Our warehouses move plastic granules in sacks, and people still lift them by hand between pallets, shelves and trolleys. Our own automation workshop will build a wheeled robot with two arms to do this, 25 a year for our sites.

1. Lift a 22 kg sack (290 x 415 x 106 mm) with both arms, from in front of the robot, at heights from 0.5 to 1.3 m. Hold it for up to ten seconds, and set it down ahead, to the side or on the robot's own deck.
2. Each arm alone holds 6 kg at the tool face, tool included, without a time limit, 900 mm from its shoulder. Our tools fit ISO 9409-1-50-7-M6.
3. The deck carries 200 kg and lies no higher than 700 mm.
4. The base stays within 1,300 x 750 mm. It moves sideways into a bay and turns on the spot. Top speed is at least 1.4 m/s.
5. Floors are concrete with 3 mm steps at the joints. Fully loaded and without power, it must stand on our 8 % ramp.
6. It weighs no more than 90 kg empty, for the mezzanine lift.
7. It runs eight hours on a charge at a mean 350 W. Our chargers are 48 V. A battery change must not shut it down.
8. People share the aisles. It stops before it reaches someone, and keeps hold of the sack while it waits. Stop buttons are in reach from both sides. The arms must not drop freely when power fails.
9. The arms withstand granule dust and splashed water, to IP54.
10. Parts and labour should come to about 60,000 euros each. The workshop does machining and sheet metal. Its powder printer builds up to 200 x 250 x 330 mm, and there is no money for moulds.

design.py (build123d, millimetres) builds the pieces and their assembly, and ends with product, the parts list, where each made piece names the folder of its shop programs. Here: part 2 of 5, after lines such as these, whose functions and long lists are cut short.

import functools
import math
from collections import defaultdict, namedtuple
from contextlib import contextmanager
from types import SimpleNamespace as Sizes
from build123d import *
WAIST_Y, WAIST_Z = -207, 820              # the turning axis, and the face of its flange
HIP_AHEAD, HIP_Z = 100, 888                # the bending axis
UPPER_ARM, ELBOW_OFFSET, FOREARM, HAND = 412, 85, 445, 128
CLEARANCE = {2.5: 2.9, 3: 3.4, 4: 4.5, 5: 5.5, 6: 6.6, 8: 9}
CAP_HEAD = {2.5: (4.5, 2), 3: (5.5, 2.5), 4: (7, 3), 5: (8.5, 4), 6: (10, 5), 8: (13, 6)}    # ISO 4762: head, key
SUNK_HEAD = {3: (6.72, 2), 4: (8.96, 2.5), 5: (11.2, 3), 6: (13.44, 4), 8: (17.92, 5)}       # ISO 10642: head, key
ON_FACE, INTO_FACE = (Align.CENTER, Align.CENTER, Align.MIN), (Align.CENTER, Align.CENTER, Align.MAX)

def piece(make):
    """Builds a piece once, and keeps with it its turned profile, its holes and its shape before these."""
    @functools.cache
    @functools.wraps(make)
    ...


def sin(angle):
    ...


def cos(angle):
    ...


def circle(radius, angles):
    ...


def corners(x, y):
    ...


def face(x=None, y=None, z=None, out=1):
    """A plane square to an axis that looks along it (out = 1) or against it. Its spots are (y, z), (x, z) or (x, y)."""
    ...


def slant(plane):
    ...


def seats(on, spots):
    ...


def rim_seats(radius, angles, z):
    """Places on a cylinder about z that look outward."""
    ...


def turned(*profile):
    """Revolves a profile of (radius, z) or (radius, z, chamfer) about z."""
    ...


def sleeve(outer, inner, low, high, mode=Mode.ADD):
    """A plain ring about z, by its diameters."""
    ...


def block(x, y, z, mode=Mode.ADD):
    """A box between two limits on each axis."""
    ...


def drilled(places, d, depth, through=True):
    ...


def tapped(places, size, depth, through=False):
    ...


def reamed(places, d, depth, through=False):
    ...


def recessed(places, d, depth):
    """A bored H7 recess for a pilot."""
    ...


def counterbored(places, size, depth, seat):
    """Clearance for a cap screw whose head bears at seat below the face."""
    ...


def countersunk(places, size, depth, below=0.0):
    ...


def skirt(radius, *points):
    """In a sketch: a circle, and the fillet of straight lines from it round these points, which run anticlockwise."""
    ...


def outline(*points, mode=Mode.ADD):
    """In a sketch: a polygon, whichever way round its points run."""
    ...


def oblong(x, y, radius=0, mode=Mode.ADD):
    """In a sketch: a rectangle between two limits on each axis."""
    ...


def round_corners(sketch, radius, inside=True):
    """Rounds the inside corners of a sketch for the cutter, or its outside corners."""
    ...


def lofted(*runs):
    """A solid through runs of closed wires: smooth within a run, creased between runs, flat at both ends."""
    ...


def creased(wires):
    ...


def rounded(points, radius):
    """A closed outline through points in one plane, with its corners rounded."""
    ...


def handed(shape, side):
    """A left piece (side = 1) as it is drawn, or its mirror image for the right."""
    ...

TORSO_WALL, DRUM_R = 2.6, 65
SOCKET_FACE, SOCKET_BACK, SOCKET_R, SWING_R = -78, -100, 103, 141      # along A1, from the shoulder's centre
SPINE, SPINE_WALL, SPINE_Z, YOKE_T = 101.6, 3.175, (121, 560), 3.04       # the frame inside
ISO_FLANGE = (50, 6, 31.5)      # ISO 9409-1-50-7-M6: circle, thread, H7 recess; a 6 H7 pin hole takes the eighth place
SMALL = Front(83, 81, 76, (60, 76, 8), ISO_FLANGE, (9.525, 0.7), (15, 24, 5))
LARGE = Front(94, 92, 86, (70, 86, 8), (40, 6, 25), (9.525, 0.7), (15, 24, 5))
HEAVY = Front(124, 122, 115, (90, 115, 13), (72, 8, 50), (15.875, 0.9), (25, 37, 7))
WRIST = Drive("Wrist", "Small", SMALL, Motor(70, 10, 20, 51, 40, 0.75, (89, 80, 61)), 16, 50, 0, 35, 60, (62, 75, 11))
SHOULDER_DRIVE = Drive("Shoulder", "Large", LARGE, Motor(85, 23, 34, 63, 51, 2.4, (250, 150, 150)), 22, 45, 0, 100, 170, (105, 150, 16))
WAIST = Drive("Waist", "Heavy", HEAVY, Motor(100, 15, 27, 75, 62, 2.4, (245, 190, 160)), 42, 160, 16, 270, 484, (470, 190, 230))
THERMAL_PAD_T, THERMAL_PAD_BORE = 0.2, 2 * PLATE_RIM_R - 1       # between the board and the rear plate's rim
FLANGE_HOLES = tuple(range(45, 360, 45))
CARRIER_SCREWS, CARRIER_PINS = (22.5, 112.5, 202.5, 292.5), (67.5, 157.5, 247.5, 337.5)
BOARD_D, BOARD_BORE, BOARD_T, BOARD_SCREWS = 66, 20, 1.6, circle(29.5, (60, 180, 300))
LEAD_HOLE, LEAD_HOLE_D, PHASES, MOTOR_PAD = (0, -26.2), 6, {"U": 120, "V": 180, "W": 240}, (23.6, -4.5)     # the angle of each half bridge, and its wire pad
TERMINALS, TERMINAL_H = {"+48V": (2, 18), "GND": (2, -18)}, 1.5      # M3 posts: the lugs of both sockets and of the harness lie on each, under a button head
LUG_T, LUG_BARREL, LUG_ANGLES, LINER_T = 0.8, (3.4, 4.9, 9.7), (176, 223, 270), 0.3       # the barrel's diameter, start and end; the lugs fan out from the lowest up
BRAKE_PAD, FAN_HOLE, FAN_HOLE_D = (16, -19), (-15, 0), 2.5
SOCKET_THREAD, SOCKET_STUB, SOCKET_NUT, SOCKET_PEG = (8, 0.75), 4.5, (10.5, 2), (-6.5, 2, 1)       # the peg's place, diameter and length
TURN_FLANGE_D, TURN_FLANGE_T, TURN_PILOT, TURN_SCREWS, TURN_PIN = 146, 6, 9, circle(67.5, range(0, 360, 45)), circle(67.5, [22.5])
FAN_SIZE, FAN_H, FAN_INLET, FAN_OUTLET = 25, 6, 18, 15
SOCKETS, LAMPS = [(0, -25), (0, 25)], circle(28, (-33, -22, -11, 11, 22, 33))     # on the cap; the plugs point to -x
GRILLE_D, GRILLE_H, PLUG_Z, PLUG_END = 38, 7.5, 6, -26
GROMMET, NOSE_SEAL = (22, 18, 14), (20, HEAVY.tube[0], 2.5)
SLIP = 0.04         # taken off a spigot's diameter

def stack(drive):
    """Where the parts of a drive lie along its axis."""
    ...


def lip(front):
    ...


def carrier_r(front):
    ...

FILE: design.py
@piece
def make_thermal_pad():
    """Leads the board's heat into the bearing plate, and keeps its live vias off the metal."""
    with BuildPart() as pad:
        sleeve(BOARD_D, THERMAL_PAD_BORE, 0, THERMAL_PAD_T)
        drilled(seats(face(z=THERMAL_PAD_T), BOARD_SCREWS), CLEARANCE[2.5], THERMAL_PAD_T)
        drilled(seats(face(z=THERMAL_PAD_T), [LEAD_HOLE]), LEAD_HOLE_D, THERMAL_PAD_T)
    return pad.part


@piece
def make_fan_grille():
    with BuildPart() as grille:
        turned((GRILLE_D / 2, 0), (GRILLE_D / 2, GRILLE_H, 1), (0, GRILLE_H), (0, GRILLE_H - 1.3), (GRILLE_D / 2 - 1.3, GRILLE_H - 1.3), (GRILLE_D / 2 - 1.3, 0))
        with BuildSketch(Plane.XY.offset(GRILLE_H)):
            for y in (-12, -8, -4, 0, 4, 8, 12):
                with Locations((0, y)):
                    Rectangle(2 * math.sqrt(16.5 ** 2 - (abs(y) + 1) ** 2), 2)
        extrude(amount=-1.3, mode=Mode.SUBTRACT)
        block((0, GRILLE_D), (-FAN_OUTLET / 2 - 1, FAN_OUTLET / 2 + 1), (0, FAN_H - 0.5), Mode.SUBTRACT)      # the fan's outlet blows across the cap here
    return grille.part


@piece
def make_drive_board():
    with BuildPart() as board:
        sleeve(BOARD_D, BOARD_BORE, 0, BOARD_T)
        drilled(seats(face(z=BOARD_T), BOARD_SCREWS), 2.7, BOARD_T)
        drilled(seats(face(z=BOARD_T), [LEAD_HOLE]), LEAD_HOLE_D, BOARD_T)
        drilled(seats(face(z=BOARD_T), TERMINALS.values()), 4.4, BOARD_T)
        drilled([Rot(0, 0, angle) * Pos(*MOTOR_PAD, BOARD_T) for angle in PHASES.values()], 1.75, BOARD_T)
    return board.part


# Bought parts of the drives, to their catalogue sizes

@piece
def make_ring(outer, inner, width):
    with BuildPart() as ring:
        sleeve(outer, inner, 0, width)
    return ring.part


@piece
def make_spring_pin(d, length):
    """As it sits in its hole; its wall is a fifth of its diameter."""
    with BuildPart() as pin:
        turned((0.3 * d, 0), (d / 2, 0, 0.4), (d / 2, length, 0.4), (0.3 * d, length))
        block((0, d), (-0.3, 0.3), (0, length), Mode.SUBTRACT)
    return pin.part


@piece
def make_bearing_ring(sizes, outer):
    """One ring of a sealed bearing that stands on z = 0; the race between the two is a vee."""
    d, big, width = sizes
    middle, race, gap = (d + big) / 4, min(width / 4, (big - d) / 10), 0.02
    edge, back = (middle + gap, big / 2) if outer else (middle - gap, d / 2)
    relief = (0.4 if outer else -0.4)
    with BuildPart() as ring:
        turned((back, 0), (back, width), (edge + relief, width), (edge + relief, width / 2 + race), (edge, width / 2 + race), (edge + race, width / 2),
               (edge, width / 2 - race), (edge + relief, width / 2 - race), (edge + relief, 0))
    return ring.part


@piece
def make_o_ring(root, outer, width):
    """As it sits in its groove."""
    with BuildPart() as ring:
        turned((root, -width / 2, 0.4), (outer, -width / 2, 0.4), (outer, width / 2, 0.4), (root, width / 2, 0.4))
    return ring.part


@piece
def make_grommet():
    rim, groove, hole = (d / 2 for d in GROMMET)
    with BuildPart() as grommet:
        turned((rim, 1.5, 0.6), (rim, 0), (groove, 0), (groove, -2), (rim, -2), (rim, -3, 0.5), (hole, -3, 0.5), (hole, 1.5, 0.5))
    return grommet.part


@piece
def make_windings(motor):
    over, outer, inner = (motor.length - motor.stack) / 2, motor.d / 2 - 2.2, motor.gap / 2 + 0.8
    with BuildPart() as windings:
        turned((outer, over, 1.5), (outer, 0), (inner + 1.2, 0), (inner + 1.2, -motor.stack), (outer, -motor.stack), (outer, -motor.stack - over, 1.5),
               (inner, -motor.stack - over, 1.5), (inner, -motor.stack), (motor.gap / 2, -motor.stack), (motor.gap / 2, 0), (inner, 0), (inner, over, 1.5))
    return windings.part


def sun_d(front):
    return front.journal[0] + 5


@piece
def make_gear_ring(drive):
    """The ring gear, or the circular spline, without its teeth."""
    r, z = (drive.front.bore - SLIP) / 2, stack(drive)
    inner, start = (r - 3.5, z.gear - 3) if drive.front is not HEAVY else (42, z.front_plate + 20)
    with BuildPart() as ring:
        turned((r, z.gear), (r, z.front_plate, 0.3), (inner, z.front_plate), (inner, start), (r - 2, start), (r - 2, z.gear))
    return ring.part


@piece
def make_gear_carrier(drive):
    """The carrier with its four stepped planets, or the flexspline, without teeth."""
    f, z = drive.front, stack(drive)
    sun, ring, low = sun_d(f) / 2 + 0.2, (f.bore - SLIP) / 2 - 3.7, z.front_plate + 0.6
    with BuildPart() as carrier:
        if f is HEAVY:
            turned((lip(f) / 2, z.gear), (lip(f) / 2, z.gear - 3), (41.8, z.gear - 3), (41.8, low), (40.8, low), (40.8, z.gear - 4), (35, z.gear - 4),
                   (35, z.gear - 9), (13, z.gear - 9), (13, z.gear))
        else:
            sleeve(lip(f), 2 * sun + 2, z.gear - 2.5, z.gear)
            with Locations(*circle((sun + ring) / 2, CARRIER_PINS)):
                with Locations((0, 0, low)):
                    Cylinder((ring - sun) / 2, drive.gear / 3, align=ON_FACE)
                    Cylinder((ring - sun) / 2 - 3, drive.gear - 3, align=ON_FACE)
            with Locations(*seats(face(z=z.gear), circle(carrier_r(f), CARRIER_SCREWS))):
                Cylinder(4, 9.5, align=INTO_FACE)
        reamed(seats(face(z=z.gear), circle(carrier_r(f), CARRIER_PINS)), 6, 6)
        tapped(seats(face(z=z.gear), circle(carrier_r(f), CARRIER_SCREWS)), 4, 6.5)
    return carrier.part


@piece
def make_gear_sun(drive):
    """The sun, or the wave generator, without teeth."""
    f, z = drive.front, stack(drive)
    with BuildPart() as sun:
        sleeve(sun_d(f), f.journal[0] - 1, z.front_plate - 1, z.front_plate + 12)
        if f is HEAVY:
            sleeve(81.2, sun_d(f), z.front_plate + 2, z.front_plate + 12)
    return sun.part


@piece
def make_brake_body(drive):
    """z = 0 is the face toward the motor."""
    r, inner = (drive.front.bore - SLIP) / 2, drive.front.journal[1] / 2 + 4
    with BuildPart() as brake:
        turned((r, 0), (r, -drive.brake), (inner, -drive.brake), (inner, -5), (r - 9, -5), (r - 9, -2.6), (inner, -2.6), (inner, 0))
        drilled(seats(face(z=0), [(0, r - 4.5)]), LEAD_HOLE_D, drive.brake)       # the motor's leads pass here
        block((-3.5, 3.5), (-LEAD_HOLE[1] - 3, r - 4.5), (-drive.brake, 5 - drive.brake), Mode.SUBTRACT)
    return brake.part


@piece
def make_brake_disc(drive):
    r, hub = drive.front.bore / 2 - 10, drive.front.journal[0] / 2 + 1.24
    with BuildPart() as disc:
        turned((hub, 0), (hub + 4, 0), (hub + 4, -2.7), (r, -2.7), (r, -4.9), (hub + 4, -4.9), (hub + 4, -7), (hub, -7))
    return disc.part


@piece
def make_fan(size, depth, spots=()):
    with BuildPart() as fan:
        with BuildSketch():
            RectangleRounded(size, size, size / 10)
            Circle(size / 2 - 1, mode=Mode.SUBTRACT)
        extrude(amount=depth)
        sleeve(size * 0.45, 0, 0, depth)
        for angle in (0, 90):
            with Locations(Rot(0, 0, angle)):
                Box(size - 1, size / 12, depth / 5, align=ON_FACE)
        if spots:
            drilled(seats(face(z=depth), spots), CLEARANCE[4], depth)
    return fan.part


@piece
def make_blower():
    """It lies on its metal back, draws from above, and blows out along +x."""
    with BuildPart() as fan:
        with BuildSketch():
            RectangleRounded(FAN_SIZE, FAN_SIZE, 2.5)
        extrude(amount=FAN_H)
        with BuildSketch(Plane.XY.offset(0.5)):
            Circle(FAN_SIZE / 2 - 1)
            oblong((0, FAN_SIZE), (-FAN_OUTLET / 2, FAN_OUTLET / 2))
        extrude(amount=FAN_H - 1.2, mode=Mode.SUBTRACT)
        sleeve(FAN_INLET, 0, 1, FAN_H, Mode.SUBTRACT)
        sleeve(10, 0, 0, FAN_H - 1)
        with Locations((0, 0, 1.2)), PolarLocations(7.5, 9):
            Box(6, 0.6, FAN_H - 2.4, align=ON_FACE)
    return fan.part


@piece
def make_tube_bush():
    """Lines the mouth of a cable tube, whose end is z = 0."""
    outer = SMALL.tube[0] / 2 - SMALL.tube[1]
    with BuildPart() as bush:
        turned((outer, -5), (outer, 0), (outer + 1.5, 0), (outer + 1.5, 1, 0.3), (outer - 0.5, 1, 0.9), (outer - 0.5, -5))
    return bush.part


@piece
def make_lead_potting():
    """Fills the cap's hole round the fan's two wires; z = 0 is the cap's outer face."""
    with BuildPart() as potting:
        with BuildSketch():
            Circle(FAN_HOLE_D / 2)
            SlotOverall(2 * WIRE, WIRE, rotation=90, mode=Mode.SUBTRACT)
        extrude(amount=-2)
    return potting.part


@piece
def make_socket():
    """A right-angle hybrid socket for power and bus; its mouth looks to -x. A nut draws it down on its seal, and a peg keeps it from turning."""
    peg_x, peg_d, peg_length = SOCKET_PEG
    with BuildPart() as socket:
        sleeve(SOCKET_THREAD[0], 0, -SOCKET_STUB, 0)
        with Locations((peg_x, 0, 0)):
            Cylinder(peg_d / 2, peg_length, align=INTO_FACE)
        block((-9, 5.5), (-5.2, 5.2), (0, PLUG_Z + 5.2))
        chamfer(socket.edges().group_by(Axis.Z)[-1], 2.5)
        with Locations(*seats(face(x=-9, out=-1), [(0, PLUG_Z)])):
            Cylinder(2.5, 6, align=INTO_FACE, mode=Mode.SUBTRACT)
    return socket.part


@piece
def make_terminal_post():
    """z = 0 lies on the board."""
    with BuildPart() as post:
        turned((3, 0), (3, TERMINAL_H), (1.5, TERMINAL_H), (1.5, -1.4), (2.1, -1.4), (2.1, 0))
    return post.part


@piece
def make_ring_lug():
    """Its barrel points along x."""
    d, start, end = LUG_BARREL
    with BuildPart() as lug:
        with BuildSketch():
            Circle(2.75)
            oblong((0, start + 0.5), (-1.4, 1.4))
            Circle(1.6, mode=Mode.SUBTRACT)
        extrude(amount=LUG_T)
        with Locations(*seats(face(x=end), [(0, d / 2 + 0.1)])):
            Cylinder(d / 2, end - start, align=INTO_FACE)
    return lug.part


@piece
def make_plug():
    with BuildPart() as plug:
        turned((2.5, -6), (2.5, 0), (5.2, 0), (5.2, 8, 0.6), (4.2, 8), (4.2, 17, 1), (0, 17), (0, -6))
    return plug.part


@piece
def make_light_pipe():
    with BuildPart() as pipe:
        with BuildSketch(Plane.XY.offset(-3.5)):
            SlotArc(Edge.make_three_point_arc(LAMPS[0], (28, 0), LAMPS[-1]), 6)
        extrude(amount=1.5)
        with Locations(*seats(face(z=-2), LAMPS)):
            Cylinder(2.08, 2.8, align=ON_FACE)
    return pipe.part


@piece
def make_set_screw(size, length):
    with BuildPart() as screw:
        turned((size / 2, 0), (size / 2, -length, 0.48), (0, -length), (0, 0))
        with BuildSketch():
            RegularPolygon(size / 4, 6, major_radius=False)
        extrude(amount=-2.5, mode=Mode.SUBTRACT)
    return screw.part


@piece
def make_screw(kind, size, length):
    with BuildPart() as screw:
        if kind == "ISO10642":
            head, key = SUNK_HEAD[size]
            turned((head / 2, 0), (size / 2, (size - head) / 2), (size / 2, -length), (0, -length), (0, 0))
            top, deep = 0, 0.4 * size
        elif kind == "ISO7380":
            head, key, top, deep = 1.9 * size, SUNK_HEAD[size][1], 0.55 * size, 0.35 * size
            turned((0.4 * size, top), (0.75 * size, 0.3 * size), (head / 2, 0.08 * size), (head / 2, 0), (size / 2, 0), (size / 2, -length), (0, -length), (0, top))
        else:
            head, key = CAP_HEAD[size]
            turned((head / 2, size), (head / 2, 0), (size / 2, 0), (size / 2, -length), (0, -length), (0, size))
            top, deep = size, 0.55 * size
        with BuildSketch(Plane.XY.offset(top)):
            RegularPolygon(key / 2, 6, major_radius=False)
        extrude(amount=-deep, mode=Mode.SUBTRACT)
    return screw.part


# ---------------------------------------------------------------- clamps: slit rings that hold a drive by its plain land
CUTTER_R, CLAMP_WALL, CABLE_HOLE, LUG_HOLE = 3.4, 3.5, 11, 8       # a lead's plug passes the one hole, its ring lugs the other


def lug_sizes(front):
    """The clamp screw, its distance from the axis, and that of the lug's end."""
    return (4, front.land / 2 + 5.5, front.land / 2 + 10) if front is SMALL else (5, front.land / 2 + 7, front.land / 2 + 12.5)


def slit(front):
    return 8.6 if front is HEAVY else 5.2


def lug_seats(front, angle, heights, at=-22):
    return [Rot(0, 0, angle) * seat for seat in seats(face(y=at, out=-1), [(lug_sizes(front)[1], z) for z in heights])]


def clamp_ring(sketch, front, angle):
    """Finishes a clamp's sketch with lug, bore and slit."""
    with Locations(Rot(0, 0, angle)):
        oblong((30, lug_sizes(front)[2]), (-12, 12), 2.5)
    round_corners(sketch, max(CUTTER_R, slit(front) / 2))
    Circle(front.land / 2 + 0.01, mode=Mode.SUBTRACT)
    with Locations(Rot(0, 0, angle)):
        oblong((0, 120), (-slit(front) / 2, slit(front) / 2), mode=Mode.SUBTRACT)


def clamp_holes(front, angle, heights, through=True):
    size = lug_sizes(front)[0]
    counterbored(lug_seats(front, angle, heights), size, 22 - slit(front) / 2, 13.5)
    tapped(lug_seats(front, angle, heights, slit(front) / 2), size, 12 - slit(front) / 2 + (not through), through)


# ---------------------------------------------------------------- shoulder: origin where A1 meets A2, z along A1, y along A2
A1_FACE, FORK_TOP, FORK_HALF_W, DRIVE_Y = -66, -53, 38, 25.5
FORK_HALF_L, CHEEK_W = DRIVE_Y - stack(SHOULDER_DRIVE).land, 20
FORK_SCREWS, FORK_SCREW_Z, FORK_FLANGE_SCREWS = (28, -28), -59.5, circle(20, (45, 135, 180, 225, 315))
DISC_R, DISC_TOP, DISC_SCREWS = 95, -58, [(0, 62), (0, -62)]
RING_COVER_SCREWS = [(-45, 33), (-45, -33)]


def spigot(front, z, way=-1):
    """The pilot that enters a flange's recess."""
    sleeve(front.flange[2] - SLIP, 0, min(z, z + 4 * way), max(z, z + 4 * way))


@piece
def make_fork_base():
    with BuildPart() as base:
        block((-FORK_HALF_W, FORK_HALF_W), (-FORK_HALF_L, FORK_HALF_L), (A1_FACE, FORK_TOP))
        spigot(LARGE, A1_FACE)
        block((-8, 8), (-FORK_HALF_L, FORK_HALF_L), (FORK_TOP - 8, FORK_TOP), Mode.SUBTRACT)
        drilled(seats(face(z=FORK_TOP - 8), [(0, 0)]), CABLE_HOLE, 9)
        counterbored(seats(face(z=FORK_TOP), FORK_FLANGE_SCREWS), 6, FORK_TOP - A1_FACE, 6.5)
        reamed(seats(face(z=A1_FACE, out=-1), [(20, 0)]), 6, 7)
        tapped(seats(face(z=A1_FACE, out=-1), DISC_SCREWS), 3, 5, True)
        for way in (1, -1):
            tapped(seats(face(y=way * FORK_HALF_L, out=way), [(x, FORK_SCREW_Z) for x in FORK_SCREWS]), 8, 17)
    return base.part


@piece
def make_fork_cheek():
    with BuildPart() as cheek:
        with BuildSketch() as ring:
            skirt(LARGE.land / 2 + CLAMP_WALL, (A1_FACE, FORK_HALF_W), (A1_FACE, -FORK_HALF_W))
            clamp_ring(ring, LARGE, 0)
            with Locations((FORK_TOP - 4, 0)):
                SlotCenterToCenter(8, CABLE_HOLE, 90, mode=Mode.SUBTRACT)
        extrude(amount=CHEEK_W)
        drilled(seats(face(z=CHEEK_W), [(FORK_SCREW_Z, y) for y in FORK_SCREWS]), CLEARANCE[8], CHEEK_W)
        tapped(seats(face(z=0, out=-1), RING_COVER_SCREWS), 3, 7)
        clamp_holes(LARGE, 0, [CHEEK_W / 2])
    return cheek.part


@piece
def make_fork_disc():
    with BuildPart() as disc:
        turned((DISC_R, SOCKET_FACE + 2), (DISC_R, DISC_TOP, 5), (0, DISC_TOP), (0, DISC_TOP - 2), (DISC_R - 2, DISC_TOP - 2, 4), (DISC_R - 2, SOCKET_FACE + 2))
        with BuildSketch(Plane.XY.offset(A1_FACE - 2)):
            Circle(DISC_R - 1)
            Rectangle(2 * FORK_HALF_W + 5, 2 * DISC_R, mode=Mode.INTERSECT)
        extrude(amount=DISC_TOP - A1_FACE - 3)
        for way in (1, -1):
            block((way * FORK_HALF_W, way * (FORK_HALF_W + 2.5)), (-80, 80), (A1_FACE, DISC_TOP - 1))
        block((-FORK_HALF_W - 0.5, FORK_HALF_W + 0.5), (-120, 120), (A1_FACE, 0), Mode.SUBTRACT)
        for way in (1, -1):
            block((-46, 46), (way * (FORK_HALF_L - 0.5), way * 120), (A1_FACE, 0), Mode.SUBTRACT)
        sleeve(lip(LARGE) + 3, 0, A1_FACE - 5, A1_FACE, Mode.SUBTRACT)
        drilled(seats(face(z=A1_FACE), DISC_SCREWS), CLEARANCE[3], 2)
    return disc.part


ON_EDGE = Rot(0, 0, 45) * Rot(0, 90, 0)       # the socket stands across the printer's bed


@piece
def make_shoulder_socket():
    """The torso's rim round the fork; it sits on the ribs of the A1 drive."""
    hub = LARGE.ribs / 2 + 0.1
    with BuildPart() as socket:
        turned((hub, SOCKET_FACE), (SOCKET_R, SOCKET_FACE, 5), (SOCKET_R, SOCKET_BACK + 0.6), (SOCKET_R - 2, SOCKET_BACK + 0.6), (SOCKET_R - 2, SOCKET_FACE - 2, 4),
               (hub + 2, SOCKET_FACE - 2), (hub + 2, SOCKET_FACE - 14), (hub, SOCKET_FACE - 14))
    with BuildPart() as stood:
        add(ON_EDGE * socket.part)
    return stood.part


@piece
def make_ring_cover():
    """Covers a cheek and the rear of its drive, with a hood over the plugs; in the drive's frame."""
    z = stack(SHOULDER_DRIVE)
    with BuildPart() as cover:
        for inset, mode in ((0, Mode.ADD), (2, Mode.SUBTRACT)):
            foot = A1_FACE - inset
            with BuildSketch(Plane.XY.offset(z.land + 5 + inset), mode=Mode.PRIVATE) as plan:
                skirt(59 - inset, (foot - 20, 40 - inset), (foot - 20, inset - 40))
            drum = extrude(plan.sketch, z.cap - 2.6 - z.land - 5, mode=Mode.PRIVATE)
            add(drum.chamfer(10 - 0.6 * inset, None, drum.edges().group_by(Axis.Z)[0]), mode=mode)
            with BuildSketch(Plane.YZ.offset(foot), mode=Mode.PRIVATE) as hood:
                outline(*((s * y, h) for s, way in ((1, 1), (-1, -1)) for y, h in ((35 - inset, z.cap + 8), (35 - inset, z.cap - 10 + inset), (30.5 - inset / 2, z.cap - 14 + inset))[::way]))
            extrude(hood.sketch, -foot - 20 + 5 * inset, mode=mode)
        with BuildSketch(Plane.XZ.rotated((0, 0, -72))):       # a bead runs along the vents
            outline((58.5, z.land - 16), (60.2, z.land - 14), (60.2, z.land - 5), (58.5, z.land - 3))
        revolve(axis=Axis.Z, revolution_arc=144)
        block((-120, A1_FACE), (-70, 70), (-130, 0), Mode.SUBTRACT)
        block((-120, DISC_TOP + 0.5), (-70, 70), (DRIVE_Y - DISC_R - 1, 0), Mode.SUBTRACT)
        sleeve(78, 0, z.cap - 3, z.cap, Mode.SUBTRACT)
        block((45, 70), (-14.2, 14.2), (z.land - CHEEK_W - 0.5, 0), Mode.SUBTRACT)        # the clamp's lug shows here
        for angle in (-62, -48, -34, 34, 48, 62):
            with Locations(Rot(0, 0, angle)):
                block((50, 70), (-5, 5), (z.land - 12, z.land - 7), Mode.SUBTRACT)
        with Locations(*seats(face(z=z.cap - 14, out=-1), [(-26, 10), (-26, -10)])):
            Cone(3, 2, 1.2, align=ON_FACE)
        with Locations(*seats(face(z=z.land - CHEEK_W, out=-1), RING_COVER_SCREWS)):
            Cylinder(4.5, 15, align=ON_FACE)
        counterbored(seats(face(z=z.cap - 14, out=-1), RING_COVER_SCREWS), 3, z.land - CHEEK_W - z.cap + 14, z.land - CHEEK_W - z.cap + 10)
    return cover.part


# ---------------------------------------------------------------- upper arm. Its cases: x toward the tube, z out from the belt's middle
CASE_H, CASE_END, CASE_R, ELBOW_R, BELT_WAY = 36, 50, 49.5, 39, 34.5
SOCKET_SCREWS, SOCKET_FLANGE, SOCKET_H, TUBE_SEAT, SHIM = (35.5, 29), 8, 30, 2, 1.52
JACK_SCREWS, SHIM_EDGE = corners(39, 21), 24.5       # they push the elbow out to tension the belt
CASE_SCREWS, CASE_DOWELS, CASE_FLANGE_SCREWS = circle(43, (150, 210)), circle(43, (90, 270)), circle(20, (45, 90, 135, 225, 270, 315))
UPPER_TUBE, FORE_TUBE, BOND = (80, 76), (62, 59), 0.2
# A carbon-cord high-torque belt bears about 200 N on a mm of its width at this speed; the drive's peak of 170 N m asks 185
TEETH, BELT_PITCH, BELT_W, BELT_LAND, BELT_BACK = 24, 8, 30, 0.8, 1.7       # 8MGT
PULLEY_R = TEETH * BELT_PITCH / math.tau - BELT_LAND
GROOVE, BLIND_GROOVE = (3.4, 5.4), BELT_W + 0.5     # depth and width; the length of those that end at the bearing's hub
PULLEY_BEARING, AXLE_BEARING = (60, 76, 8), (35, 47, 7)
ELBOW_TIES, AXLE_HALF, AXLE_SEAT, AXLE_BEARING_Z, AXLE_SCREWS = (30, 38.5), 38, 38, 27, circle(11.3, (50, 130, 180, 230, 310))
AXLE_PINS, AXLE_WAY, CASE_SCREW_SEAT = circle(12.5, (90, 270)), BELT_W / 2 + 6.5, DRIVE_Y - 18       # the harness enters the axle beside the pulley


def socket_seats(side=1):
    return seats(face(x=CASE_END), [(y, SOCKET_SCREWS[1]) for y in (SOCKET_SCREWS[0], -SOCKET_SCREWS[0])])


def side_holes():
    """The small hole in each slanted side of a shoulder case."""
    for way in (1, -1):
        start, end = Vector(18, way * CASE_R, 20), Vector(CASE_END, way * 42, 20)
        drilled([Plane(start + (end - start) * 0.6, z_dir=(end - start).cross(Vector(0, 0, -way))).location], 3, 3, False)


def shoulder_case(floor):
    """What both halves share: the wall, a floor from that height, and the shroud round the drive's nose."""
    with BuildSketch(mode=Mode.PRIVATE) as plan:
        skirt(CASE_R, (18, -CASE_R), (CASE_END, -42), (CASE_END, 42), (18, CASE_R))
    extrude(plan.sketch.moved(Pos(0, 0, floor)), CASE_H - floor)
    with BuildSketch(mode=Mode.PRIVATE) as wall:
        add(plan.sketch)
        Circle(CASE_R - 3, mode=Mode.SUBTRACT)
        oblong((0, 60), (-BELT_WAY, BELT_WAY), mode=Mode.SUBTRACT)
        with Locations(*CASE_SCREWS, *CASE_DOWELS):
            Circle(5)
        round_corners(wall, CUTTER_R)
    extrude(wall.sketch, floor)
    sleeve(LARGE.ribs + 1.5, 0, DRIVE_Y, CASE_H, Mode.SUBTRACT)


@piece
def make_shoulder_drive_case():
    floor = DRIVE_Y - 7
    with BuildPart() as case:
        shoulder_case(floor)
        spigot(LARGE, DRIVE_Y, 1)
        with BuildSketch(Plane.XY.offset(floor)):
            SlotCenterPoint((20, 0), (40, 0), CABLE_HOLE)
        extrude(amount=DRIVE_Y - floor, mode=Mode.SUBTRACT)
        drilled(seats(face(z=DRIVE_Y + 4), [(0, 0)]), CABLE_HOLE, 4)
        countersunk(seats(face(z=floor, out=-1), CASE_FLANGE_SCREWS), 6, 7)
        reamed(seats(face(z=DRIVE_Y), [(-20, 0)]), 6, 7, True)
        tapped(seats(face(z=0, out=-1), CASE_SCREWS), 4, 9)
        reamed(seats(face(z=0, out=-1), CASE_DOWELS), 4, 7)
        tapped(socket_seats(), 4, 9)
        side_holes()
    return case.part


@piece
def make_shoulder_bearing_case():
    floor = BELT_W / 2 + 1
    with BuildPart() as case:
        shoulder_case(floor)
        sleeve(PULLEY_BEARING[1], 0, floor + 1, DRIVE_Y, Mode.SUBTRACT)
        sleeve(PULLEY_BEARING[1] - 4, 0, floor, DRIVE_Y, Mode.SUBTRACT)
        counterbored(seats(face(z=DRIVE_Y), CASE_SCREWS), 4, DRIVE_Y, CASE_SCREW_SEAT)
        reamed(seats(face(z=0, out=-1), CASE_DOWELS), 4, 7)
        tapped(socket_seats(), 4, 9)
        side_holes()
    return case.part


@piece
def make_elbow_case():
    """Two of these meet face to face."""
    tie_x, tie_y = ELBOW_TIES
    with BuildPart() as case:
        with BuildSketch():
            skirt(ELBOW_R, (22, -43.5), (CASE_END, -43.5), (CASE_END, 43.5), (22, 43.5))
        extrude(amount=CASE_H)
        with BuildSketch():
            Circle(BELT_WAY)
            oblong((0, 60), (-BELT_WAY, BELT_WAY))
        extrude(amount=AXLE_BEARING_Z - 1, mode=Mode.SUBTRACT)
        sleeve(AXLE_BEARING[1], 0, 0, AXLE_BEARING_Z + AXLE_BEARING[2], Mode.SUBTRACT)
        sleeve(AXLE_BEARING[1] - 4, 0, 0, CASE_H, Mode.SUBTRACT)
        sleeve(71, 55, AXLE_BEARING_Z + 2, CASE_H, Mode.SUBTRACT)
        with BuildSketch(Plane.XY.offset(CASE_H)):
            oblong((38, CASE_END - 3), (-26, 26), 4)
        extrude(amount=-7, mode=Mode.SUBTRACT)
        counterbored(seats(face(z=CASE_H), [(tie_x, tie_y)]), 4, CASE_H, 4)
        tapped(seats(face(z=0, out=-1), [(tie_x, -tie_y)]), 4, 10)
        for way in (1, -1):
            drilled(seats(face(y=way * 43.5, out=way), [(24.5, 26)]), 3, 2, False)
        tapped(socket_seats(), 4, 9)
    return case.part


def pulley_teeth(low, high):
    with BuildSketch(Plane.XY.offset(low), mode=Mode.PRIVATE) as grooves:
        with PolarLocations(PULLEY_R - GROOVE[0] + GROOVE[1] / 2 + 2, TEETH):
            SlotCenterToCenter(4, GROOVE[1])
    extrude(grooves.sketch, high - low, mode=Mode.SUBTRACT)

@piece
def make_shoulder_pulley():
    """z = 0 lies on the A3 flange."""
    hub, top, pilot = PULLEY_BEARING[0] / 2, DRIVE_Y + BLIND_GROOVE / 2, (LARGE.flange[2] - SLIP) / 2
    with BuildPart() as pulley:
        turned((hub, 0, 0.5), (hub, 9), (PULLEY_R, 9), (PULLEY_R, top, 0.4), (12, top, 0.5), (12, 4), (8, 4), (8, -4), (pilot, -4, 0.5), (pilot, 0))
        pulley_teeth(top - BLIND_GROOVE, top)
        counterbored(seats(face(z=top), circle(20, FLANGE_HOLES)), 6, top, top - 6.5)
        reamed(seats(face(z=0, out=-1), [(20, 0)]), 6, 7)
    return pulley.part


@piece
def make_elbow_pulley():
    half = BELT_W / 2 + 1
    with BuildPart() as pulley:
        turned((PULLEY_R, -half, 0.4), (PULLEY_R, half, 0.4), (AXLE_SEAT / 2, half, 0.5), (AXLE_SEAT / 2, -half, 0.5))
        pulley_teeth(-half, half)
    return pulley.part


@piece
def make_elbow_axle():
    """The pulley is shrunk on against the collar, which guides the belt."""
    r, seat, half, collar = AXLE_BEARING[0] / 2, AXLE_SEAT / 2 + 0.03, BELT_W / 2 + 1, PULLEY_R + 3
    with BuildPart() as axle:
        turned((r, AXLE_HALF, 0.5), (r, AXLE_BEARING_Z - 0.1), (seat - 0.2, AXLE_BEARING_Z - 0.1), (seat - 0.2, half + 1), (seat, half), (seat, -half), (collar, -half),
               (collar, -half - 1.5), (seat - 0.2, -half - 1.5), (seat - 0.2, 0.1 - AXLE_BEARING_Z), (r, 0.1 - AXLE_BEARING_Z), (r, -AXLE_HALF, 0.5),
               (7, -AXLE_HALF, 0.5), (7, AXLE_HALF, 0.5))
        for way in (1, -1):
            tapped(seats(face(z=way * AXLE_HALF, out=way), AXLE_SCREWS), 4, 9)
            reamed(seats(face(z=way * AXLE_HALF, out=way), AXLE_PINS), 5, 8.5)
        drilled(rim_seats(seat, [0], AXLE_WAY), LUG_HOLE, seat - 4)
    return axle.part


@piece
def make_belt():
    """Pulley axes at x = 0 and at the elbow; drawn without its teeth."""
    with BuildPart() as belt:
        with BuildSketch():
            with Locations((UPPER_ARM / 2, 0)):
                SlotCenterToCenter(UPPER_ARM, 2 * (PULLEY_R + BELT_LAND + BELT_BACK))
                SlotCenterToCenter(UPPER_ARM, 2 * PULLEY_R, mode=Mode.SUBTRACT)
        extrude(amount=BELT_W / 2, both=True)
    return belt.part


def socket_plan():
    RectangleRounded(86, 86, 13)
    Circle(UPPER_TUBE[1] / 2, mode=Mode.SUBTRACT)


@piece
def make_tube_socket(jacks):
    with BuildPart() as socket:
        with BuildSketch():
            socket_plan()
        extrude(amount=SOCKET_FLANGE)
        sleeve(84, UPPER_TUBE[1], SOCKET_FLANGE, SOCKET_H)
        sleeve(UPPER_TUBE[0] + BOND, 0, TUBE_SEAT, SOCKET_H, Mode.SUBTRACT)
        drilled(seats(face(z=SOCKET_FLANGE), corners(*SOCKET_SCREWS)), CLEARANCE[4], SOCKET_FLANGE)
        if jacks:
            tapped(seats(face(z=0, out=-1), JACK_SCREWS), 4, SOCKET_FLANGE, True)
    return socket.part


@piece
def make_belt_shim():
    """Two, picked to the gap that the jack screws open, slide in from the sides round the loosened screws."""
    with BuildPart() as shim:
        with BuildSketch():
            socket_plan()
            oblong((-50, 50), (-50, SHIM_EDGE), mode=Mode.SUBTRACT)
            with Locations(*((s * SOCKET_SCREWS[0], SOCKET_SCREWS[1] - 4) for s in (1, -1))):
                SlotCenterToCenter(8, CLEARANCE[4], 90, mode=Mode.SUBTRACT)
        extrude(amount=SHIM)
    return shim.part


@piece
def make_root_guard():
    """The pale saddle with two ears at the root of the upper arm; in the frame of a shoulder case."""
    ears = 43       # they clear the fork's base at both ends of A2's range
    with BuildPart() as guard:
        sleeve(105, 99, CASE_H + 1, 72)
        with BuildSketch(Plane.XY.offset(CASE_H)):
            outline((0, 0), *circle(120, (-ears, 0, ears)))
        extrude(amount=40, mode=Mode.INTERSECT)
        with BuildSketch(Plane.YZ.offset(30)):
            with Locations((0, 84)):
                Circle(26)
        extrude(amount=40, mode=Mode.SUBTRACT)
        with Locations(*rim_seats(49.5, (-ears, ears), 54.5)):
            Cylinder(16, 4, align=ON_FACE)
            Cylinder(5, 5.5, align=ON_FACE)
        with Locations(*rim_seats(52, (-18, 18), 56.5)):
            Cone(2.5, 1.5, 1.8, align=ON_FACE)
        with BuildSketch(Plane.XY.offset(43)):
            outline((44, -24), (60, -20), (66, -10), (66, 10), (60, 20), (44, 24))
            Circle(50, mode=Mode.SUBTRACT)
        extrude(amount=9)
        with BuildSketch():
            outline((0, 0), *circle(120, (-22, 22)))
        extrude(amount=43, mode=Mode.SUBTRACT)
    return guard.part


# ---------------------------------------------------------------- elbow fork and forearm: origin on the forearm's axis beside the elbow, which lies at -x
A4_FACE, SADDLE_Z, CHEEK_T, CHEEK_R, CHEEK_FOOT, SLOT_R = 95, 5, 10, 27, 26, 17.5
A4_LAND = A4_FACE + stack(WRIST).land
SMALL_RING, SMALL_CLAMP_W, HORN_SCREWS = SMALL.land / 2 + CLAMP_WALL, 25, [(-33.5, z) for z in (20, 32)]
HORN_PINS = [(-33.5, z) for z in (10.5, 41.5)]       # dowels carry the elbow's torque
BARREL_R, BARREL_Z, BARREL_SCREW_Z, SLOT_SCREWS, SLOT_COVER_T = 54, (-62, 60), 35, [(26, 10), (26, -10)], 1.2
CHEEK_STUDS = [(26, 22.5), (26, -22.5)]
SLEEVE_FLOOR, SLEEVE_H, SLEEVE_D, ISO_SCREWS = 9, 39, 66, circle(25, (45, 135, 225, 315))
HUB_D, HUB_PILOT_D, HUB_PILOT, HUB_RIM, TUBE_STOP = 84, 63, 2, 4, 1
HUB_SCREWS, CONE_SCREWS = circle(37.5, range(0, 360, 45)), (22.5, 202.5)
SLEEVE_SCREWS, SLEEVE_PIN = circle(23, (45, 135, 225, 315)), [(23, 0)]       # their heads pass the tube's bore


@piece
def make_elbow_clamp():
    low = A4_LAND - SMALL_CLAMP_W
    with BuildPart() as clamp:
        with BuildSketch(Plane.XY.offset(low)) as ring:
            Circle(SMALL_RING)
            oblong((-40, 0), (-AXLE_HALF, AXLE_HALF))
            oblong((-6, 6), (-BARREL_R + 2.4, BARREL_R - 2.4), 2)
            clamp_ring(ring, SMALL, 0)
        extrude(amount=SMALL_CLAMP_W)
        with BuildSketch(Plane.XY.offset(SADDLE_Z)):
            add(ring.sketch_local)
            oblong((-CHEEK_FOOT, 70), (-70, 70), mode=Mode.SUBTRACT)
        extrude(amount=low - SADDLE_Z)
        for way in (1, -1):
            tapped(seats(face(y=way * AXLE_HALF, out=way), HORN_SCREWS), 5, 7.5)
            reamed(seats(face(y=way * AXLE_HALF, out=way), HORN_PINS), 6, 8.5)
            tapped(seats(face(y=way * (BARREL_R - 2.4), out=way), [(0, BARREL_SCREW_Z)]), 3, 6.5)
        clamp_holes(SMALL, 0, [low + SMALL_CLAMP_W / 2])
    return clamp.part


def horn_spots(side, spots):
    return [(ELBOW_OFFSET + x, -side * z) for x, z in spots]


def slot_plan(play=0.0):
    Circle(SLOT_R - play)
    oblong((0, ELBOW_OFFSET - CHEEK_FOOT - play), (play - SLOT_R, SLOT_R - play))


@piece
def make_elbow_cheek(side):
    """x runs from the elbow's axis to the barrel; the harness lies in the slot."""
    foot = ELBOW_OFFSET - CHEEK_FOOT
    with BuildPart() as cheek:
        with BuildSketch() as plan:
            Circle(CHEEK_R)
            outline(*((x, -side * y) for x, y in ((0, -CHEEK_R), (foot, -CHEEK_R), (foot, A4_LAND), (foot - 14, A4_LAND), (foot - 26, CHEEK_R), (0, CHEEK_R))))
            round_corners(plan, 18)
        extrude(amount=CHEEK_T)
        with Locations(*seats(face(z=CHEEK_T), CHEEK_STUDS)):
            Cylinder(3, 1.2, align=ON_FACE)
        with BuildSketch(Plane.XY.offset(CHEEK_T)):
            slot_plan()
        extrude(amount=-1.5, mode=Mode.SUBTRACT)
        with BuildSketch(Plane.XY.offset(2)):
            SlotCenterPoint((40, 0), (80, 0), 7)
        extrude(amount=CHEEK_T, mode=Mode.SUBTRACT)
        drilled(seats(face(z=CHEEK_T - 1.5), [(0, 0)]), 11, CHEEK_T - 1.5)
        countersunk(seats(face(z=CHEEK_T - 1.5), AXLE_SCREWS), 4, CHEEK_T - 1.5)
        counterbored(seats(face(z=CHEEK_T), horn_spots(side, HORN_SCREWS)), 5, CHEEK_T, 6.6)
        tapped(seats(face(z=CHEEK_T - 1.5), SLOT_SCREWS), 2.5, 5)
        reamed(seats(face(z=CHEEK_T - 1.5), AXLE_PINS), 5, CHEEK_T - 1.5, True)
        reamed(seats(face(z=CHEEK_T), horn_spots(side, HORN_PINS)), 6, CHEEK_T, True)
    return cheek.part


@piece
def make_slot_cover():
    with BuildPart() as cover:
        with BuildSketch():
            slot_plan(0.3)
        extrude(amount=SLOT_COVER_T)
        drilled(seats(face(z=SLOT_COVER_T), SLOT_SCREWS), CLEARANCE[2.5], SLOT_COVER_T)
    return cover.part


@piece
def make_barrel_cover():
    rear, front = BARREL_Z
    with BuildPart() as cover:
        turned((BARREL_R, front, 0.8), (BARREL_R, -30), (BARREL_R + 2, -34), (BARREL_R + 2, rear, 12), (0, rear), (0, rear + 2), (BARREL_R, rear + 2, 11),
               (BARREL_R, -35), (BARREL_R - 2, -31), (BARREL_R - 2, front))
        with BuildSketch(Plane.XY.offset(rear + 12)):
            Circle(BARREL_R + 1)
            oblong((-40.5, -38.5), (-60, 60), mode=Mode.INTERSECT)
        extrude(amount=-35 - rear - 12)
        block((-70, -40.5), (-60, 60), (rear, 0), Mode.SUBTRACT)
        block((-70, 0.5 - CHEEK_FOOT), (-60, 60), (-CHEEK_R - 0.5, front), Mode.SUBTRACT)
        for way in (1, -1):
            with Locations(*seats(face(y=way * (BARREL_R - 2.4), out=way), [(0, BARREL_SCREW_Z)])):
                Cylinder(5.5, 3, align=ON_FACE)
            with Locations(Rot(0, 0, way * 48)):
                block((BARREL_R - 1.5, BARREL_R + 2.5), (-8, 8), (-18, 16))
                block((40, 70), (-3, 3), (-46, -38), Mode.SUBTRACT)
            with Locations(*rim_seats(BARREL_R - 0.5, [way * 48], front - 14)):
                Cone(4, 2.5, 3, align=ON_FACE)
            drilled(seats(face(y=way * (BARREL_R + 0.6), out=way), [(0, BARREL_SCREW_Z)]), CLEARANCE[3], 3)
    return cover.part


@piece
def make_forearm_sleeve():
    """Joins the tube to the wrist. The tube stops on a ledge, clear of the screws."""
    pilot, bore_r, stop_r, stop = (ISO_FLANGE[2] - SLIP) / 2, (FORE_TUBE[0] + BOND) / 2, FORE_TUBE[1] / 2, SLEEVE_FLOOR + TUBE_STOP
    with BuildPart() as part:
        turned((SLEEVE_D / 2, 0, 1), (SLEEVE_D / 2, SLEEVE_H, 0.4), (bore_r, SLEEVE_H, 0.4), (bore_r, stop), (stop_r, stop), (stop_r, SLEEVE_FLOOR),
               (13, SLEEVE_FLOOR, 0.5), (13, -4, 0.5), (pilot, -4, 0.5), (pilot, 0))
        counterbored(seats(face(z=SLEEVE_FLOOR), SLEEVE_SCREWS), 6, SLEEVE_FLOOR, 6)
        reamed(seats(face(z=0, out=-1), SLEEVE_PIN), 6, 7)
    return part.part


@piece
def make_forearm_hub():
    """Stays on the A4 flange when the forearm is unscrewed from it."""
    pilot, centre = (ISO_FLANGE[2] - SLIP) / 2, (HUB_PILOT_D - SLIP) / 2
    with BuildPart() as hub:
        turned((HUB_D / 2, 0, 0.5), (HUB_D / 2, SLEEVE_FLOOR, 0.3), (centre, SLEEVE_FLOOR), (centre, SLEEVE_FLOOR + HUB_PILOT - 0.2, 0.4), (13, SLEEVE_FLOOR + HUB_PILOT - 0.2, 0.5),
               (13, -4, 0.5), (pilot, -4, 0.5), (pilot, 0))
        counterbored(seats(face(z=SLEEVE_FLOOR + HUB_PILOT - 0.2), ISO_SCREWS), 6, SLEEVE_FLOOR + HUB_PILOT - 0.2, 7.8)
        reamed(seats(face(z=0, out=-1), [(25, 0)]), 6, 7)
        tapped(seats(face(z=0, out=-1), HUB_SCREWS), 4, SLEEVE_FLOOR, True)
        tapped(rim_seats(HUB_D / 2, CONE_SCREWS, SLEEVE_FLOOR / 2), 3, 6)
    return hub.part


@piece
def make_forearm_flange():
    """Bonded on the tube. Its screws lie outside the tube; with it off, a long key reaches those of the wrist's sleeve."""
    low, bore_r, stop_r, centre = SLEEVE_FLOOR, (FORE_TUBE[0] + BOND) / 2, FORE_TUBE[1] / 2, HUB_PILOT_D / 2
    stop = low + HUB_PILOT + TUBE_STOP
    with BuildPart() as flange:
        turned((HUB_D / 2, low, 0.3), (HUB_D / 2, low + HUB_RIM, 0.3), (SLEEVE_D / 2, low + HUB_RIM), (SLEEVE_D / 2, SLEEVE_H, 0.4), (bore_r, SLEEVE_H, 0.4),
               (bore_r, stop), (stop_r, stop), (stop_r, low + HUB_PILOT), (centre, low + HUB_PILOT), (centre, low, 0.3))
        drilled(seats(face(z=low, out=-1), HUB_SCREWS), CLEARANCE[4], HUB_RIM)
    return flange.part


def cone_seats(radius):
    return rim_seats(radius, CONE_SCREWS, A4_FACE + SLEEVE_FLOOR / 2)


@piece
def make_forearm_cone():
    """With its two screws out it slides forward along the tube."""
    start, end, hub = BARREL_Z[1] + 2, A4_FACE + SLEEVE_H + 2, SLEEVE_D / 2 + 0.1
    with BuildPart() as cone:
        turned((46, A4_LAND + 1), (46, start), (51, start), (51, 112), (hub + 2, end), (FORE_TUBE[0] / 2 + 0.3, end), (FORE_TUBE[0] / 2 + 0.3, end - 2), (hub, end - 2),
               (hub, end - 16), (hub + 2, end - 16), (hub + 2, end - 3), (49, 111), (49, start + 2), (44, start + 2), (44, A4_LAND + 1))
        with BuildSketch(Plane.XZ.rotated((0, 0, CONE_SCREWS[0] + 45))):       # the nose is stepped over three quarters of a turn
            outline((50.5, 106), (52, 106), (52, 112.3), (hub + 3.2, end), (hub + 1.5, end), (50.5, 111.8))
        revolve(axis=Axis.Z, revolution_arc=270)
        with Locations(*rim_seats(50, (0, 90, 180, 270), 84)):
            Cylinder(3.5, 2.5, align=ON_FACE)
        with Locations(*cone_seats(HUB_D / 2 + 0.1)):
            Cylinder(4.8, 7.5, align=ON_FACE)
        counterbored(cone_seats(52), 3, 10, 6)
    return cone.part


# ---------------------------------------------------------------- wrist, in the frame of the A5 drive: the forearm lies at -x, the hand at +x
A5_FACE, PAD_X, PAD_W, LINK_T, LINK_END, LINK_STEP, LINK_FLOOR = 33.5, (-57, -42.5), 63, 16.5, 80, 52, 7
LINK_SCREWS, RING_LUG = [(x, y) for x in (61, 74) for y in (27, -27)], 105
SADDLE_LUG, LID_T, LID_SCREWS, LINK_WAY = 140, 1.5, [(0, 26), (0, -26)], [(-22, 0), (24, 0), (43.5, 22)]
LATCH_X, LATCH_SCREW, LATCH_SEAT = BARREL_R + 5, (6.5, -53), 4       # one screw in the hand ring's latch holds it to the clamp's lug


def latch_seat(x):
    return [Rot(0, 0, RING_LUG) * seat for seat in seats(face(x=x), [LATCH_SCREW])]


def pad_seats(spots):
    return seats(face(x=PAD_X[0], out=-1), [(y, z - A5_FACE) for y, z in spots])


@piece
def make_wrist_saddle():
    land = stack(WRIST).land
    with BuildPart() as saddle:
        with BuildSketch(Plane.XY.offset(land - SMALL_CLAMP_W)) as ring:
            skirt(SMALL_RING - 0.5, (PAD_X[0], PAD_W / 2), (PAD_X[0], -PAD_W / 2))
            clamp_ring(ring, SMALL, SADDLE_LUG)
        extrude(amount=SMALL_CLAMP_W)
        block(PAD_X, (-PAD_W / 2, PAD_W / 2), (land, -9))
        recessed(seats(face(x=PAD_X[0], out=-1), [(0, -A5_FACE)]), ISO_FLANGE[2], 12)
        tapped(pad_seats(SLEEVE_SCREWS), 6, 10)
        reamed(pad_seats(SLEEVE_PIN), 6, 7)
        drilled(seats(face(z=land - SMALL_CLAMP_W, out=-1), [(-49, 0)]), CABLE_HOLE, 27, False)
        clamp_holes(SMALL, SADDLE_LUG, [land - SMALL_CLAMP_W / 2], False)
    return saddle.part


@piece
def make_wrist_cover():
    """A cone from the forearm's tube to the drive, with a hood over its plugs; z runs from the wrist toward the elbow."""
    rows = [(31, 35, -55.5, -20, 10), (44, 39, -55, 33, 14), (62, 38, -53, 35.3, 26), (104, 35.5, -35.5, 35.5, 34.5)]
    def wires(inset):
        return [rounded([(x, y, z) for x, y in ((half - inset, low + inset), (half - inset, high - inset), (inset - half, high - inset), (inset - half, low + inset))], r - inset)
                for z, half, low, high, r in rows[1:]]
    with BuildPart() as cover:
        add(lofted(*creased(wires(0))))
        add(lofted(*creased(wires(1.8))), mode=Mode.SUBTRACT)
        sleeve(SLEEVE_D + 4, SLEEVE_D + BOND, 88, 104)
        sleeve(SLEEVE_D + 1, FORE_TUBE[0] + 0.6, -PAD_X[0] + SLEEVE_H, 104)
        z, half, low, _, r = rows[0]
        with BuildSketch(Plane.XY.offset(z - 9)):
            oblong((-half, half), (low, -20), r)
            oblong((2 - half, half - 2), (low + 1.9, -10), r - 2, Mode.SUBTRACT)
            oblong((-50, 50), (-43, 0), mode=Mode.SUBTRACT)
        extrude(amount=24)
        with Locations(*seats(face(y=low, out=-1), [(-10, z), (10, z)])):
            Cone(3, 2, 1.2, align=ON_FACE)
        block((-50, 50), (A5_FACE - 0.7, 50), (0, 50), Mode.SUBTRACT)
        sleeve(SLEEVE_D + 0.6, 0, 40, 80, Mode.SUBTRACT)
    return cover.part


def link_plan(end):
    Circle(33)
    oblong((0, end), (-33, 33))


@piece
def make_wrist_link():
    with BuildPart() as link:
        with BuildSketch():
            link_plan(LINK_END)
        extrude(amount=LINK_T)
        spigot(SMALL, 0)
        block((LINK_STEP, LINK_END), (-40, 40), (0, SMALL_RING - A5_FACE), Mode.SUBTRACT)
        with BuildSketch(Plane.XY.offset(LINK_FLOOR)):       # the harness lies here
            for start, end in zip(LINK_WAY, LINK_WAY[1:]):
                SlotCenterPoint((Vector(start) + Vector(end)) / 2, end, CABLE_HOLE + 2)
        extrude(amount=LINK_T, mode=Mode.SUBTRACT)
        drilled(seats(face(z=LINK_FLOOR), [(0, 0)]), CABLE_HOLE + 1, LINK_FLOOR + 4)
        drilled(seats(face(z=LINK_FLOOR), LINK_WAY[-1:]), CABLE_HOLE + 1, LINK_FLOOR)
        counterbored(seats(face(z=LINK_T), ISO_SCREWS), 6, LINK_T, LINK_T - LINK_FLOOR)
        tapped(seats(face(z=LINK_T), LID_SCREWS), 3, 6)
        reamed(seats(face(z=0, out=-1), [(25, 0)]), 6, LINK_FLOOR, True)
        countersunk(seats(face(z=LINK_T), LINK_SCREWS), 5, LINK_T - SMALL_RING + A5_FACE)
    return link.part


@piece
def make_link_lid():
    with BuildPart() as lid:
        with BuildSketch():
            link_plan(LINK_STEP)
        extrude(amount=LID_T)
        drilled(seats(face(z=LID_T), LID_SCREWS), CLEARANCE[3], LID_T)
    return lid.part


@piece
def make_hand_clamp():
    """In the frame of the A6 drive; the link lies at -x."""
    land = stack(WRIST).land
    with BuildPart() as clamp:
        with BuildSketch(Plane.XY.offset(land - SMALL_CLAMP_W)) as ring:
            Circle(SMALL_RING - 0.5)
            oblong((-SMALL_RING, 0), (-33, 33))
            clamp_ring(ring, SMALL, RING_LUG)
        extrude(amount=SMALL_CLAMP_W)
        tapped(seats(face(x=-SMALL_RING, out=-1), [(y, x - HAND) for x, y in LINK_SCREWS]), 5, 7)
        clamp_holes(SMALL, RING_LUG, [land - SMALL_CLAMP_W / 2])
        tapped(latch_seat(lug_sizes(SMALL)[2]), 3, 6.5)
    return clamp.part


@piece
def make_hand_ring():
    """With its screw out it slides forward off the drive."""
    land, hub, lug_end = stack(WRIST).land, SMALL.ribs / 2 + 0.3, lug_sizes(SMALL)[2]
    rear, front, vent = land - SMALL_CLAMP_W + 2, land + 16, Plane.YZ.rotated((0, 0, 32)).offset(35)
    with BuildPart() as rim:
        with BuildSketch(vent), Locations((0, land)):
            SlotOverall(80, 10)
        extrude(amount=25)
        sleeve(2 * BARREL_R + 1.6, 2 * BARREL_R - 1, rear, front, Mode.INTERSECT)
    with BuildPart() as ring:
        turned((BARREL_R, rear, 2), (BARREL_R, front, 3), (hub, front), (hub, land + 2), (hub + 2, land + 2), (hub + 2, front - 2), (BARREL_R - 2.2, front - 2, 2), (BARREL_R - 2.2, rear))
        add(rim.part)
        with BuildSketch(vent), Locations((0, land)):
            SlotOverall(76, 6)
        extrude(amount=25, mode=Mode.SUBTRACT)
        with Locations(Rot(0, 0, RING_LUG)):
            block((BARREL_R - 1.5, LATCH_X), (-12, 12), (land - 10, front - 3))
            block((lug_end, BARREL_R - 1), (2, 11), (land - 10, land))
        counterbored(latch_seat(LATCH_X), 3, LATCH_X - lug_end, LATCH_SEAT)
        drilled(lug_seats(SMALL, RING_LUG, [land - SMALL_CLAMP_W / 2], -40), 4.5, 25)       # a key reaches the clamp's screw
        block((-70, -28), (-33.6, 33.6), (rear - 1, land + 0.5), Mode.SUBTRACT)
    return ring.part


# ---------------------------------------------------------------- paddles and sacks, from the middle of the held sack's front end
SACK, SACK_SAG = (290, 415, 106), 14
PADDLE_AT, PADDLE_TOE, PADDLE_RISE, PADDLE_T, PADDLE_Y, PADDLE_SEAT = (221, 268, -59), 22, 12, 8, (160, 358), 11
PADDLE_MOUTH, HELD_LENGTH = (98, 48), 365
PADDLE_FLUTES = [((178, 210, -79), (150, 177, -67), (2, -3, -3)), ((151, 215, -88), (124, 166, -73), (1, -2, -4))]      # ends, and the way that each opens


def paddle_flange(side):
    out = Vector(-side * cos(PADDLE_TOE) * cos(PADDLE_RISE), -sin(PADDLE_TOE) * cos(PADDLE_RISE), sin(PADDLE_RISE))
    return Plane((side * PADDLE_AT[0], *PADDLE_AT[1:]), x_dir=(side * sin(PADDLE_TOE), -cos(PADDLE_TOE), 0), z_dir=out)


@piece
def make_paddle(side):
    wall, knee = SACK[0] / 2, -SACK[2] / 2
    flange, middle, radius = paddle_flange(1), sum(PADDLE_Y) / 2, (PADDLE_Y[1] - PADDLE_Y[0]) / 2
    floor = Plane((wall, 0, knee), x_dir=(cos(SACK_SAG), 0, sin(SACK_SAG)), z_dir=(-sin(SACK_SAG), 0, cos(SACK_SAG)))
    mouth = Plane((wall - 44, middle - 32, knee + 10), x_dir=(0, -1, 0), z_dir=(-1, 0, 0))
    with BuildPart() as left:
        with BuildSketch(flange):
            Circle(34)
        with BuildSketch(mouth):
            Ellipse(*PADDLE_MOUTH)
        loft()
        block((0, 300), (0, PADDLE_Y[0] + 1), (-200, 100), Mode.SUBTRACT)
        with BuildSketch(Plane.YZ.offset(wall)):
            with Locations((middle, knee + 12)):
                Circle(radius)
            oblong((0, 500), (-300, knee + 12), mode=Mode.SUBTRACT)
            oblong(PADDLE_Y, (knee - 5, knee + 12))
        extrude(amount=PADDLE_T)
        with BuildSketch(floor) as plan:
            oblong((-106, 6), PADDLE_Y)
            fillet(plan.vertices().group_by(Axis.X)[0].sort_by(Axis.Y)[-1], 75)
            fillet(plan.vertices().group_by(Axis.X)[0].sort_by(Axis.Y)[0], 8)
        extrude(amount=-PADDLE_T)
        with BuildSketch(Plane.XZ.offset(-middle)):
            outline((wall + 2, 48), (wall + 20, 5), (wall + 26, -30), (wall + 2, -30))
        extrude(amount=4, both=True)
        with BuildSketch(Plane.XZ):
            outline((wall, 100), (wall, knee), (0, knee - wall * math.tan(math.radians(SACK_SAG))), (0, 100))
        extrude(amount=-500, mode=Mode.SUBTRACT)
        for start, end, out in PADDLE_FLUTES:
            along = Vector(end) - Vector(start)
            with BuildSketch(Plane(Vector(start) + along / 2, x_dir=along, z_dir=along.cross(Vector(out)).cross(along)).offset(-2)):
                SlotCenterToCenter(along.length, 7)
            extrude(amount=12, mode=Mode.SUBTRACT)
        with Locations(flange):
            Cylinder((ISO_FLANGE[2] - 0.3) / 2, 4, align=INTO_FACE)
        with BuildSketch(flange.offset(PADDLE_SEAT)):
            Circle(31)
        with BuildSketch(mouth.shift_origin(mouth.origin + Vector(0, 14, 4))):
            Ellipse(PADDLE_MOUTH[0] - 42, PADDLE_MOUTH[1] - 12)
        loft(mode=Mode.SUBTRACT)
        counterbored(seats(slant(flange.offset(190)), ISO_SCREWS), 6, 190, 190 - PADDLE_SEAT)
        drilled(seats(slant(flange.offset(7)), [(25, 0)]), 6.1, 7, False)
    with BuildPart() as paddle:
        add(handed(left.part, side))
    return paddle.part


@piece
def make_sack(held):
    """A pillow; the one in the paddles sags between them."""
    width, length, height = SACK[0], HELD_LENGTH if held else SACK[1], SACK[2]
    def section(y, full):
        half, top = width / 2 - 0.3 - 7 * (1 - full), height / 2 - 8 * (1 - full)
        crown = height / 2 + 5 if held else top
        sag = half * math.tan(math.radians(SACK_SAG)) * max(full, 0.25) ** 2 if held else 0
        low = [(0, y, -top - sag)] if held else []
        return rounded([(half, y, -top), (half, y, crown), (-half, y, crown), (-half, y, -top), *low], 10 + 10 * full)
    ends = ((0, 0.2), (14, 0.55), (60, 0.85), (130, 1))
    with BuildPart() as sack:
        add(lofted([section(y, full) for y, full in ends], [section(y, 1) for y in (130, length - 65)], [section(length - y / 2, full) for y, full in ends[::-1]]))
    return sack.part


# ---------------------------------------------------------------- waist and torso frame, from the bending axis
BEND_FACE, HIP_CHEEK_T, HIP_CLAMP_X, HIP_FOOT, HIP_LUG = 102, 14, (-42, 36), WAIST_Z - HIP_Z, 50
HIP_LUG_Z = (-34, -17, 0)
HIP_PLATE_Z, HIP_CHEEK_SCREWS, HIP_BOSS = (107, 121), [(y, 113.5) for y in (53, 71, 89)], 24
HIP_PINS = [(y, 113.5) for y in (37, 105)]       # they carry the bend drive's torque
FOOT_SCREWS, FOOT_SEAT = circle(36, (45, 135, 180, 225, 315)), 13
CHEEK_FLANGE_SCREWS, TRUNK_ANGLE = circle(36, (45, 90, 135, 225, 270, 315)), 58
NUT_BAR, NUT_BAR_X, NUT_BAR_Z = (16, 6.35), (-34, 34), (490, 545)       # its width and thickness
SPINE_FOOT_SCREWS, SPINE_HEAD_SCREWS = [(u, SPINE_Z[0] + 13) for u in (-25, 25)], [(x, z) for x in NUT_BAR_X for z in NUT_BAR_Z]
BLOCK_W, BLOCK_SCREWS, EAR_SCREW = 30, [(u, z) for u in (-33, 33) for z in (7, 23)], (102, 684.5)
COLUMN, COLUMN_TOP, COLUMN_RING = (127, 120.65), WAIST_Z + stack(WAIST).end + TURN_PILOT, (14, 3)       # the ring's height, and its seat on the tube
COLUMN_END = COLUMN_TOP - COLUMN_RING[0] + COLUMN_RING[1]
ACROSS = Plane((0, 0, 0), x_dir=(0, 1, 0), z_dir=(1, 0, 0))       # z to the left, x to the rear, y up
TRUNNION_X = (BEND_FACE + stack(WAIST).cap - 0.5, HIP_CLAMP_X[0], -BEND_FACE + 2)


def foot_seats(z):
    """On the waist's flange, whose pin lies ahead; in the frame of ACROSS."""
    return seats(face(y=z), [(HIP_AHEAD - u, v) for u, v in FOOT_SCREWS])


@piece
def make_hip_clamp():
    low, high = HIP_CLAMP_X
    with BuildPart() as clamp:
        with BuildSketch(Plane.XY.offset(low)) as ring:
            Circle(DRUM_R + 1)
            outline((0, -60), (20, HIP_FOOT), (HIP_AHEAD + 46, HIP_FOOT), (HIP_AHEAD + 46, HIP_FOOT + 13.5), (84, HIP_FOOT + 26), (50, 0))
            clamp_ring(ring, HEAVY, HIP_LUG)
        extrude(amount=high - low)
        sleeve(HEAVY.ribs + 0.3, 0, BEND_FACE + stack(WAIST).land, high, Mode.SUBTRACT)
        recessed(seats(face(y=HIP_FOOT, out=-1), [(HIP_AHEAD, 0)]), HEAVY.flange[2], 5)
        drilled(seats(face(y=HIP_FOOT + 5, out=-1), [(HIP_AHEAD, 0)]), 16, 30)
        counterbored(foot_seats(0), 8, -HIP_FOOT, -HIP_FOOT - FOOT_SEAT)
        reamed(seats(face(y=HIP_FOOT, out=-1), [(HIP_AHEAD - 36, 0)]), 6, 7)
        clamp_holes(HEAVY, HIP_LUG, HIP_LUG_Z)
    return clamp.part


@piece
def make_pilot_bush():
    r = (HEAVY.flange[2] - SLIP) / 2
    with BuildPart() as bush:
        turned((r, -6, 0.5), (r, 4.5, 0.5), (19, 4.5, 0.5), (19, -6, 0.5))
    return bush.part


@piece
def make_trunnion():
    """Carries the right cheek, and hides the bend drive's cap."""
    start, step, end = TRUNNION_X
    land, journal, tip = HEAVY.land / 2, AXLE_BEARING[0] / 2, -BEND_FACE - AXLE_BEARING[2] - 1
    with BuildPart() as trunnion:
        turned((land, start, 0.5), (land, step), (land + 1, step), (land + 1, end, 1), (journal + 2, end), (journal + 2, -BEND_FACE - 1), (journal, -BEND_FACE - 1), (journal, tip, 0.5),
               (13, tip, 0.5), (13, end + 4), (land - 2, end + 4), (land - 2, start, 0.5))
        drilled(rim_seats(land + 1, [10], step - 8.5), 16, 4)
    return trunnion.part


@piece
def make_drum_cover():
    with BuildPart() as cover:
        turned((DRUM_R, 0, 0.8), (DRUM_R, 42, 0.8), (HEAVY.ribs / 2 + 0.1, 42), (HEAVY.ribs / 2 + 0.1, 0))
    return cover.part


def hip_cheek_plan(inset):
    Circle(DRUM_R - 1 - inset)
    outline((29 + inset, 0), (60 - inset, -20), (113 - inset, 62), (113 - inset, HIP_PLATE_Z[1] - 5 * inset), (29 + inset, HIP_PLATE_Z[1] - 5 * inset))


def trunk_way():
    return Rot(0, 0, TRUNK_ANGLE + 180)
